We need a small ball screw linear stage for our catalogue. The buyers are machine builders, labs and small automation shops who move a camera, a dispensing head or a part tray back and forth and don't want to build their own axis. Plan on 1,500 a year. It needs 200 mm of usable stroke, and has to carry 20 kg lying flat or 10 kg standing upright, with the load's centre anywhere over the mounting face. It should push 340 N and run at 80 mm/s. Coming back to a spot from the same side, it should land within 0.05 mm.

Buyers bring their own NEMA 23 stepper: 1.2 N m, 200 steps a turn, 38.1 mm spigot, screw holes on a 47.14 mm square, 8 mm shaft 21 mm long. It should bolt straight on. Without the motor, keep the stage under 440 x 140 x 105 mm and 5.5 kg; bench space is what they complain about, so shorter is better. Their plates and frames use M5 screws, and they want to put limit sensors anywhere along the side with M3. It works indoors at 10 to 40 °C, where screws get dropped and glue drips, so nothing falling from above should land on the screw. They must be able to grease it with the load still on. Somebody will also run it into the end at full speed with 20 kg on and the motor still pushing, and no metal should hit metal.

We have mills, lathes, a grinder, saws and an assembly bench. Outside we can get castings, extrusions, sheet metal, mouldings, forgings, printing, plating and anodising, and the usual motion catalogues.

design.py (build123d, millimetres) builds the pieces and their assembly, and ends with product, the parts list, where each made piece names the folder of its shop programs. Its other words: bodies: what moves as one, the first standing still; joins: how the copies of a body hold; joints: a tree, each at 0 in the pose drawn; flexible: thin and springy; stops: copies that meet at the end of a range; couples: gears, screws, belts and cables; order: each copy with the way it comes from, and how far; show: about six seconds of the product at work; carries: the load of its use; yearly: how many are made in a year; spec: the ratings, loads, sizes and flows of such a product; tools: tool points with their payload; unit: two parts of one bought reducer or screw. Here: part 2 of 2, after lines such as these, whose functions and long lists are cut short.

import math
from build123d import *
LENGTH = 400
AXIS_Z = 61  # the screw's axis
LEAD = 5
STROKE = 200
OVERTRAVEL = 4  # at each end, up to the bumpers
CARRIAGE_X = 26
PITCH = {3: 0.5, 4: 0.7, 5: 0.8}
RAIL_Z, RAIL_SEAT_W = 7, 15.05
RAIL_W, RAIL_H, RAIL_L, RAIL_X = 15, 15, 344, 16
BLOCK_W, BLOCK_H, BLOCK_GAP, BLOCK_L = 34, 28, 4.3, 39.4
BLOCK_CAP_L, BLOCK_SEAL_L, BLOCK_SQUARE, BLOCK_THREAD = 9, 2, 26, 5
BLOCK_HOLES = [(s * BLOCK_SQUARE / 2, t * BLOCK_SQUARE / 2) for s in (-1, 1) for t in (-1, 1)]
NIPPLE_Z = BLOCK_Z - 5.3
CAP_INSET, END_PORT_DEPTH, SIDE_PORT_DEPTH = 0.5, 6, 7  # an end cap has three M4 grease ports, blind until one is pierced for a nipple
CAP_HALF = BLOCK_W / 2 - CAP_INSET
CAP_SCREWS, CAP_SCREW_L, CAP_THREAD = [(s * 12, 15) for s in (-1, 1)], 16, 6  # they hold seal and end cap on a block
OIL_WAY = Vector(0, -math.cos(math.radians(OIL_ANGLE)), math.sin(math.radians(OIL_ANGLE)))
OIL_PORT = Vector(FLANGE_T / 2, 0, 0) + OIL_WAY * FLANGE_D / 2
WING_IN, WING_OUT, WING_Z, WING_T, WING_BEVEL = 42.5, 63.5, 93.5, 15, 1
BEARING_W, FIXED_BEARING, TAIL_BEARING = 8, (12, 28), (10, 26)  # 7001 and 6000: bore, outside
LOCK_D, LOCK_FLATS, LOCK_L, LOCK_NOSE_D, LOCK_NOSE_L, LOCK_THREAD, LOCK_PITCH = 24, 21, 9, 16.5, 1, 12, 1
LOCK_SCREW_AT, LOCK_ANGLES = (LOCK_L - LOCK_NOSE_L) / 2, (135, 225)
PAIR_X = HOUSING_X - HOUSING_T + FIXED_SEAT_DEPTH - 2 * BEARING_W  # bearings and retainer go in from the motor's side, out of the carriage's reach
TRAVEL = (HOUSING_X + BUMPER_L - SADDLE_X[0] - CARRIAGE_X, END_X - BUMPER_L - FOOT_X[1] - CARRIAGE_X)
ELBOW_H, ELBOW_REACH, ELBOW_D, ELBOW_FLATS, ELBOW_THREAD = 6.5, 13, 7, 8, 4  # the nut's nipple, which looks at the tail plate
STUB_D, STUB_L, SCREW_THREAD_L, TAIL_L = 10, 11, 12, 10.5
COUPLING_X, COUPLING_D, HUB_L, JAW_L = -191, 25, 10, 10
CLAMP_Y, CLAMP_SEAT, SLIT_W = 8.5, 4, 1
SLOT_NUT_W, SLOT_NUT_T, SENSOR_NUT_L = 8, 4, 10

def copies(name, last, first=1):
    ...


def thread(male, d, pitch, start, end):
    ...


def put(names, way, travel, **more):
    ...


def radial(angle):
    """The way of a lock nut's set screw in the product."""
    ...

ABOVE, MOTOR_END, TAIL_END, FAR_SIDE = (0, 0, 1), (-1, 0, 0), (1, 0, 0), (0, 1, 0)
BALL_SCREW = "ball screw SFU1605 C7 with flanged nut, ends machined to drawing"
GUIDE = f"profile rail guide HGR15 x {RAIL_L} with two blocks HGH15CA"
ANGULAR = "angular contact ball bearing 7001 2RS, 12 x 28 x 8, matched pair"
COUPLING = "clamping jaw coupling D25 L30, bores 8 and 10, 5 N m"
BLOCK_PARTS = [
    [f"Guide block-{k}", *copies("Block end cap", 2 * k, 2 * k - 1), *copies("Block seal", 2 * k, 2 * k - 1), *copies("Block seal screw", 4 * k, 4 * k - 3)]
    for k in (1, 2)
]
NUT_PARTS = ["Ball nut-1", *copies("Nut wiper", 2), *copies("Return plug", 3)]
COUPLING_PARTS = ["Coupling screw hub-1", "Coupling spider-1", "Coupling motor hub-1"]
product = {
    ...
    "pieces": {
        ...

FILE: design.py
        "Lock nut": {"folder": "lock_nut", "material": "steel C45", "finish": "blackened steel",
                     "threads": [thread(False, LOCK_THREAD, LOCK_PITCH, (0, 0, 0), (0, 0, LOCK_L))]},
        "Lock pad": {"folder": "lock_pad", "material": "brass C360", "finish": "brass"},
        "Bumper": {"folder": "bumper", "material": "TPU", "finish": "black plastic"},
        "Bumper sleeve": {"folder": "bumper_sleeve", "material": "brass C360", "finish": "brass"},
        "Label": {"folder": "label", "material": "PET", "finish": "white plastic", "flexible": True},
        "Ball screw": {"bought": BALL_SCREW, "material": "bearing steel 100Cr6", "finish": "polished steel", "grams": 460,
                       "threads": [thread(True, LOCK_THREAD, LOCK_PITCH, (0, 0, STUB_L), (0, 0, STUB_L + SCREW_THREAD_L))]},
        "Ball nut": {"bought": BALL_SCREW, "material": "case-hardening steel 16MnCr5", "finish": "steel", "grams": 180,
                     "threads": [thread(False, 6, 1, OIL_PORT, OIL_PORT - OIL_WAY * 6)]},
        "Nut wiper": {"bought": BALL_SCREW, "material": "acetal (POM)", "finish": "white plastic", "grams": 0.8},
        "Return plug": {"bought": BALL_SCREW, "material": "acetal (POM)", "finish": "orange plastic", "grams": 0.3},
        "Rail": {"bought": GUIDE, "material": "hardened shaft steel", "finish": "steel", "grams": 500},
        "Guide block": {"bought": GUIDE, "material": "case-hardening steel 16MnCr5", "finish": "steel", "grams": 160,
                        "threads": [thread(False, 4, PITCH[4], (x, y, BLOCK_H), (x, y, BLOCK_H - BLOCK_THREAD)) for x, y in BLOCK_HOLES]
                        + [thread(False, 3, PITCH[3], (s * BLOCK_L / 2, y, z), (s * (BLOCK_L / 2 - CAP_THREAD), y, z)) for s in (-1, 1) for y, z in CAP_SCREWS]},
        "Block end cap": {"bought": GUIDE, "material": "acetal (POM)", "finish": "green plastic", "grams": 7,
                          "threads": [thread(False, 4, PITCH[4], (BLOCK_CAP_L, 0, NIPPLE_Z - RAIL_Z), (BLOCK_CAP_L - END_PORT_DEPTH, 0, NIPPLE_Z - RAIL_Z))]
                          + [thread(False, 4, PITCH[4], *[(BLOCK_CAP_L / 2, s * y, NIPPLE_Z - RAIL_Z) for y in (CAP_HALF, CAP_HALF - SIDE_PORT_DEPTH)]) for s in (-1, 1)]},
        "Block seal": {"bought": GUIDE, "material": "rubber NBR", "finish": "red rubber", "grams": 2},
        "Block seal screw": {"bought": GUIDE, "material": "bolt steel 23MnB4", "finish": "blackened steel", "grams": 1,
                             "threads": [thread(True, 3, PITCH[3], (0, 0, -2), (0, 0, -CAP_SCREW_L))]},
        "Rail cap": {"bought": "rail bolt cap C4", "material": "acetal (POM)", "finish": "green plastic", "grams": 0.1},
        "Block nipple": {"bought": "grease nipple M4", "material": "brass C360", "finish": "brass", "grams": 1,
                         "threads": [thread(True, 4, PITCH[4], (0, 0, 0), (0, 0, -6))]},
        "Nut nipple": {"bought": "90 degree grease nipple M6", "material": "brass C360", "finish": "brass", "grams": 6,
                       "threads": [thread(True, 6, 1, (0, 0, 0), (0, 0, -ELBOW_THREAD))]},
        "Blanking plug": {"bought": "rubber blanking plug for a 15 mm hole", "material": "rubber NBR", "finish": "grey rubber", "grams": 1},
        "Fixed bearing outer ring": {"bought": ANGULAR, "material": "bearing steel 100Cr6", "finish": "steel", "grams": 15},
        "Fixed bearing inner ring": {"bought": ANGULAR, "material": "bearing steel 100Cr6", "finish": "steel", "grams": 7},
        "Tail bearing outer ring": {"bought": "BEARING 6000"},  # the sealed kind, 6000-2RS
        "Tail bearing inner ring": {"bought": "BEARING 6000"},
        "Circlip": {"bought": "circlip DIN 471 10 x 1", "material": "spring steel", "finish": "blackened steel", "grams": 0.4, "flexible": True},
        "Coupling screw hub": {"bought": COUPLING, "material": "aluminium 6061-T6", "finish": "aluminium", "grams": 12,
                               "threads": [thread(False, 3, PITCH[3], (HUB_L / 2, CLAMP_Y, -SLIT_W / 2), (HUB_L / 2, CLAMP_Y, -8))]},
        "Coupling motor hub": {"bought": COUPLING, "material": "aluminium 6061-T6", "finish": "aluminium", "grams": 13,
                               "threads": [thread(False, 3, PITCH[3], (HUB_L / 2, CLAMP_Y, -SLIT_W / 2), (HUB_L / 2, CLAMP_Y, -8))]},
        "Coupling spider": {"bought": COUPLING, "material": "TPU", "finish": "red plastic", "grams": 3},
        "Sensor nut": {"bought": "sliding slot nut M3, 10 x 8 x 4", "material": "mild steel S235", "finish": "zinc steel", "grams": 2.3,
                       "threads": [thread(False, 3, PITCH[3], (0, 0, 0), (0, 0, SLOT_NUT_T))]},
        "Square nut": {"bought": "square nut DIN 557 M5", "material": "mild steel S235", "finish": "zinc steel", "grams": 1.4,
                       "threads": [thread(False, 5, PITCH[5], (0, 0, 0), (0, 0, SLOT_NUT_T))]},
        "Dowel": {"bought": "ISO2338 4x12"},
        "Plate screw": {"bought": "ISO4762 M5x16"},
        "Cover screw": {"bought": "ISO4762 M3x16"},
        "Rail screw": {"bought": "ISO4762 M4x16"},
        "Housing screw": {"bought": "ISO4762 M5x35"},
        "Retainer screw": {"bought": "ISO4762 M3x10"},
        "Bumper screw": {"bought": "ISO4762 M3x8"},
        "Clamp screw": {"bought": "ISO4762 M3x10"},
        "Block screw": {"bought": "ISO4762 M4x8"},
        "Sunk block screw": {"bought": "ISO10642 M4x8"},
        "Flange screw": {"bought": "ISO4762 M5x20"},
        "Set screw": {"bought": "ISO4026 M4x4"},
    },
    "bodies": {
        "frame": ["Base-1"],
        "carriage": ["Carriage-1", *BLOCK_PARTS[0], *BLOCK_PARTS[1], *copies("Block nipple", 2), *copies("Block screw", 4), *copies("Sunk block screw", 4),
                     *NUT_PARTS, "Nut nipple-1", *copies("Flange screw", 6)],
        "screw": ["Ball screw-1", *copies("Fixed bearing inner ring", 2), *copies("Collar", 2), "Lock nut-1", *copies("Lock pad", 2), *copies("Set screw", 2),
                  "Tail bearing inner ring-1", "Circlip-1", *COUPLING_PARTS, *copies("Clamp screw", 2)],
    },
    "joins": [
        *[[name, "Base-1", "press"] for name in copies("Dowel", 6)],
        *[[name, "Rail-1", "press"] for name in copies("Rail cap", 6)],
        *[[name, "Base-1", "rests"] for name in copies("Sensor nut", 4) + copies("Square nut", 12)],  # captive, and free to slide until the user's screws clamp them
        *[[name, "Ball nut-1", "press"] for name in copies("Nut wiper", 2)],
        ["Blanking plug-1", "Tail plate-1", "press"],
        ["Label-1", "Cover-1", "glue"],
        ["Coupling screw hub-1", "Ball screw-1", "clamp"],
        ["Circlip-1", "Ball screw-1", "snap"],
    ],
    "joints": [
        {"name": "travel", "type": "slide", "on": "frame", "moves": "carriage", "at": [CARRIAGE_X, 0, RAIL_Z + RAIL_H], "axis": [1, 0, 0], "range": list(TRAVEL)},
        {"name": "screw", "type": "hinge", "on": "frame", "moves": "screw", "at": [PAIR_X + BEARING_W, 0, AXIS_Z], "axis": [1, 0, 0]},
    ],
    "stops": [
        {"joint": "travel", "at": TRAVEL[0], "between": ["Carriage-1", "Bumper-1"]},
        {"joint": "travel", "at": TRAVEL[1], "between": ["Carriage-1", "Bumper-3"]},
    ],
    "couples": [{"follows": "screw", "drive": "travel", "ratio": -360 / LEAD, "between": ["Ball screw-1", "Ball nut-1"], "unit": True}],
    # A bare axis: the customer's motor goes into the coupling, and driver, sensors and cables belong to the host machine.
    # The screw back-drives, so upright use (10 kg) needs a motor with a brake.
    "tools": [{"on": "Carriage-1", "at": [CARRIAGE_X, 0, WING_Z], "payload_kg": 20}],
    "carries": [{"on": ["Carriage-1"], "newtons": 200}],
    "order": [
        {"put": ["Base-1"]},
        put(copies("Dowel", 2), MOTOR_END, 15),
        put(copies("Dowel", 4, 3), TAIL_END, 15),
        put(copies("Dowel", 6, 5), ABOVE, 60),
        *[put([f"Sensor nut-{k}"], TAIL_END, 140) for k in (1, 2, 3, 4)],
        *[put([f"Square nut-{k}", f"Square nut-{k + 4}"], MOTOR_END, 75) for k in (4, 3, 2, 1)],
        put(["Square nut-9", "Square nut-11"], MOTOR_END, 85),
        put(["Square nut-10", "Square nut-12"], TAIL_END, 85),
        put(["Rail-1"], ABOVE, 60),
        put(copies("Rail screw", 6), ABOVE, 70),
        put(copies("Rail cap", 6), ABOVE, 45),
        {"group": "leading block", "steps": [{"put": BLOCK_PARTS[0]}, put(["Block nipple-1"], FAR_SIDE, 10)]},
        put(["@leading block"], TAIL_END, 240),
        put(BLOCK_PARTS[1], TAIL_END, 180),
        put(["Block nipple-2"], TAIL_END, 10),
        put(["Carriage-1"], ABOVE, 40),
        put(copies("Block screw", 4), ABOVE, 65),  # tightened first, with the near lip pushed against the blocks
        put(copies("Sunk block screw", 4), ABOVE, 65),
        {"group": "fixed support", "steps": [
            {"put": ["Bearing housing-1"]},
            *[put([f"Fixed bearing outer ring-{k}", f"Fixed bearing inner ring-{k}"], MOTOR_END, 65) for k in (2, 1)],
            put(["Bearing retainer-1"], MOTOR_END, 50),
            put(copies("Retainer screw", 4), MOTOR_END, 55),
            put(copies("Bumper", 2), TAIL_END, 10),
            put(copies("Bumper sleeve", 2), TAIL_END, 15),
            put(copies("Bumper screw", 2), TAIL_END, 20),
        ]},
        put(["@fixed support"], ABOVE, 60),
        put(copies("Housing screw", 4), ABOVE, 85),
        {"group": "screw", "steps": [
            {"put": ["Ball screw-1", *NUT_PARTS]},
            put(["Nut nipple-1"], OIL_WAY, 10),  # with thread sealant, and stopped where it looks at the tail
            put(["Collar-1"], MOTOR_END, 55),
        ]},
        put(["@screw"], TAIL_END, 370),
        put(["Collar-2"], MOTOR_END, 35),
        put(["Lock nut-1"], MOTOR_END, 30),
        *[put([f"{name}-{k}"], radial(a), 12) for k, a in enumerate(LOCK_ANGLES, 1) for name in ("Lock pad", "Set screw")],
        put(copies("Flange screw", 6), TAIL_END, 30),  # tightened with the carriage run to the motor end
        put(["Tail bearing inner ring-1", "Tail bearing outer ring-1"], TAIL_END, 15),
        put(["Circlip-1"], TAIL_END, 8),
        {"group": "tail plate", "steps": [
            {"put": ["Tail plate-1"]},
            put(copies("Bumper", 4, 3), MOTOR_END, 10),
            put(copies("Bumper sleeve", 4, 3), MOTOR_END, 15),
            put(copies("Bumper screw", 4, 3), MOTOR_END, 20),
            put(["Blanking plug-1"], TAIL_END, 10),
        ]},
        put(["@tail plate"], TAIL_END, 30),
        put(copies("Plate screw", 8, 5), TAIL_END, 25),
        put(COUPLING_PARTS, MOTOR_END, 35),
        put(copies("Clamp screw", 2), ABOVE, 30),  # the motor's side stays slack until the customer fits the motor
        put(["Motor plate-1"], MOTOR_END, 15),
        put(copies("Plate screw", 4), MOTOR_END, 25),
        put(["Cover-1"], ABOVE, 35),
        put(copies("Cover screw", 2), MOTOR_END, 25),
        put(["Cover screw-3"], TAIL_END, 25),
        put(["Label-1"], ABOVE, 10),
    ],
    "show": [
        {"move": {"travel": TRAVEL[1] - OVERTRAVEL}, "seconds": 1.5},
        {"move": {"travel": TRAVEL[0] + OVERTRAVEL}, "seconds": 3},
        {"move": {"travel": 0}, "seconds": 1.6},
    ],
    "spec": {
        "size": [LENGTH, 2 * WING_OUT, WING_Z],
        "grams": 4500,
        "mates": [["Motor plate-1", "NEMA 23"], ["Carriage-1", "M5"]],
        "work": [{"drive": "screw", "by": "motor", "out": "travel", "travel": STROKE, "newtons": 340, "rated": 1200}],  # rated: the customer's stepper, 1.2 N m
        "loads": [{"on": "Carriage-1", "newtons": 340, "way": [1, 0, 0], "at": [CARRIAGE_X, 0, WING_Z]}],
    },
}
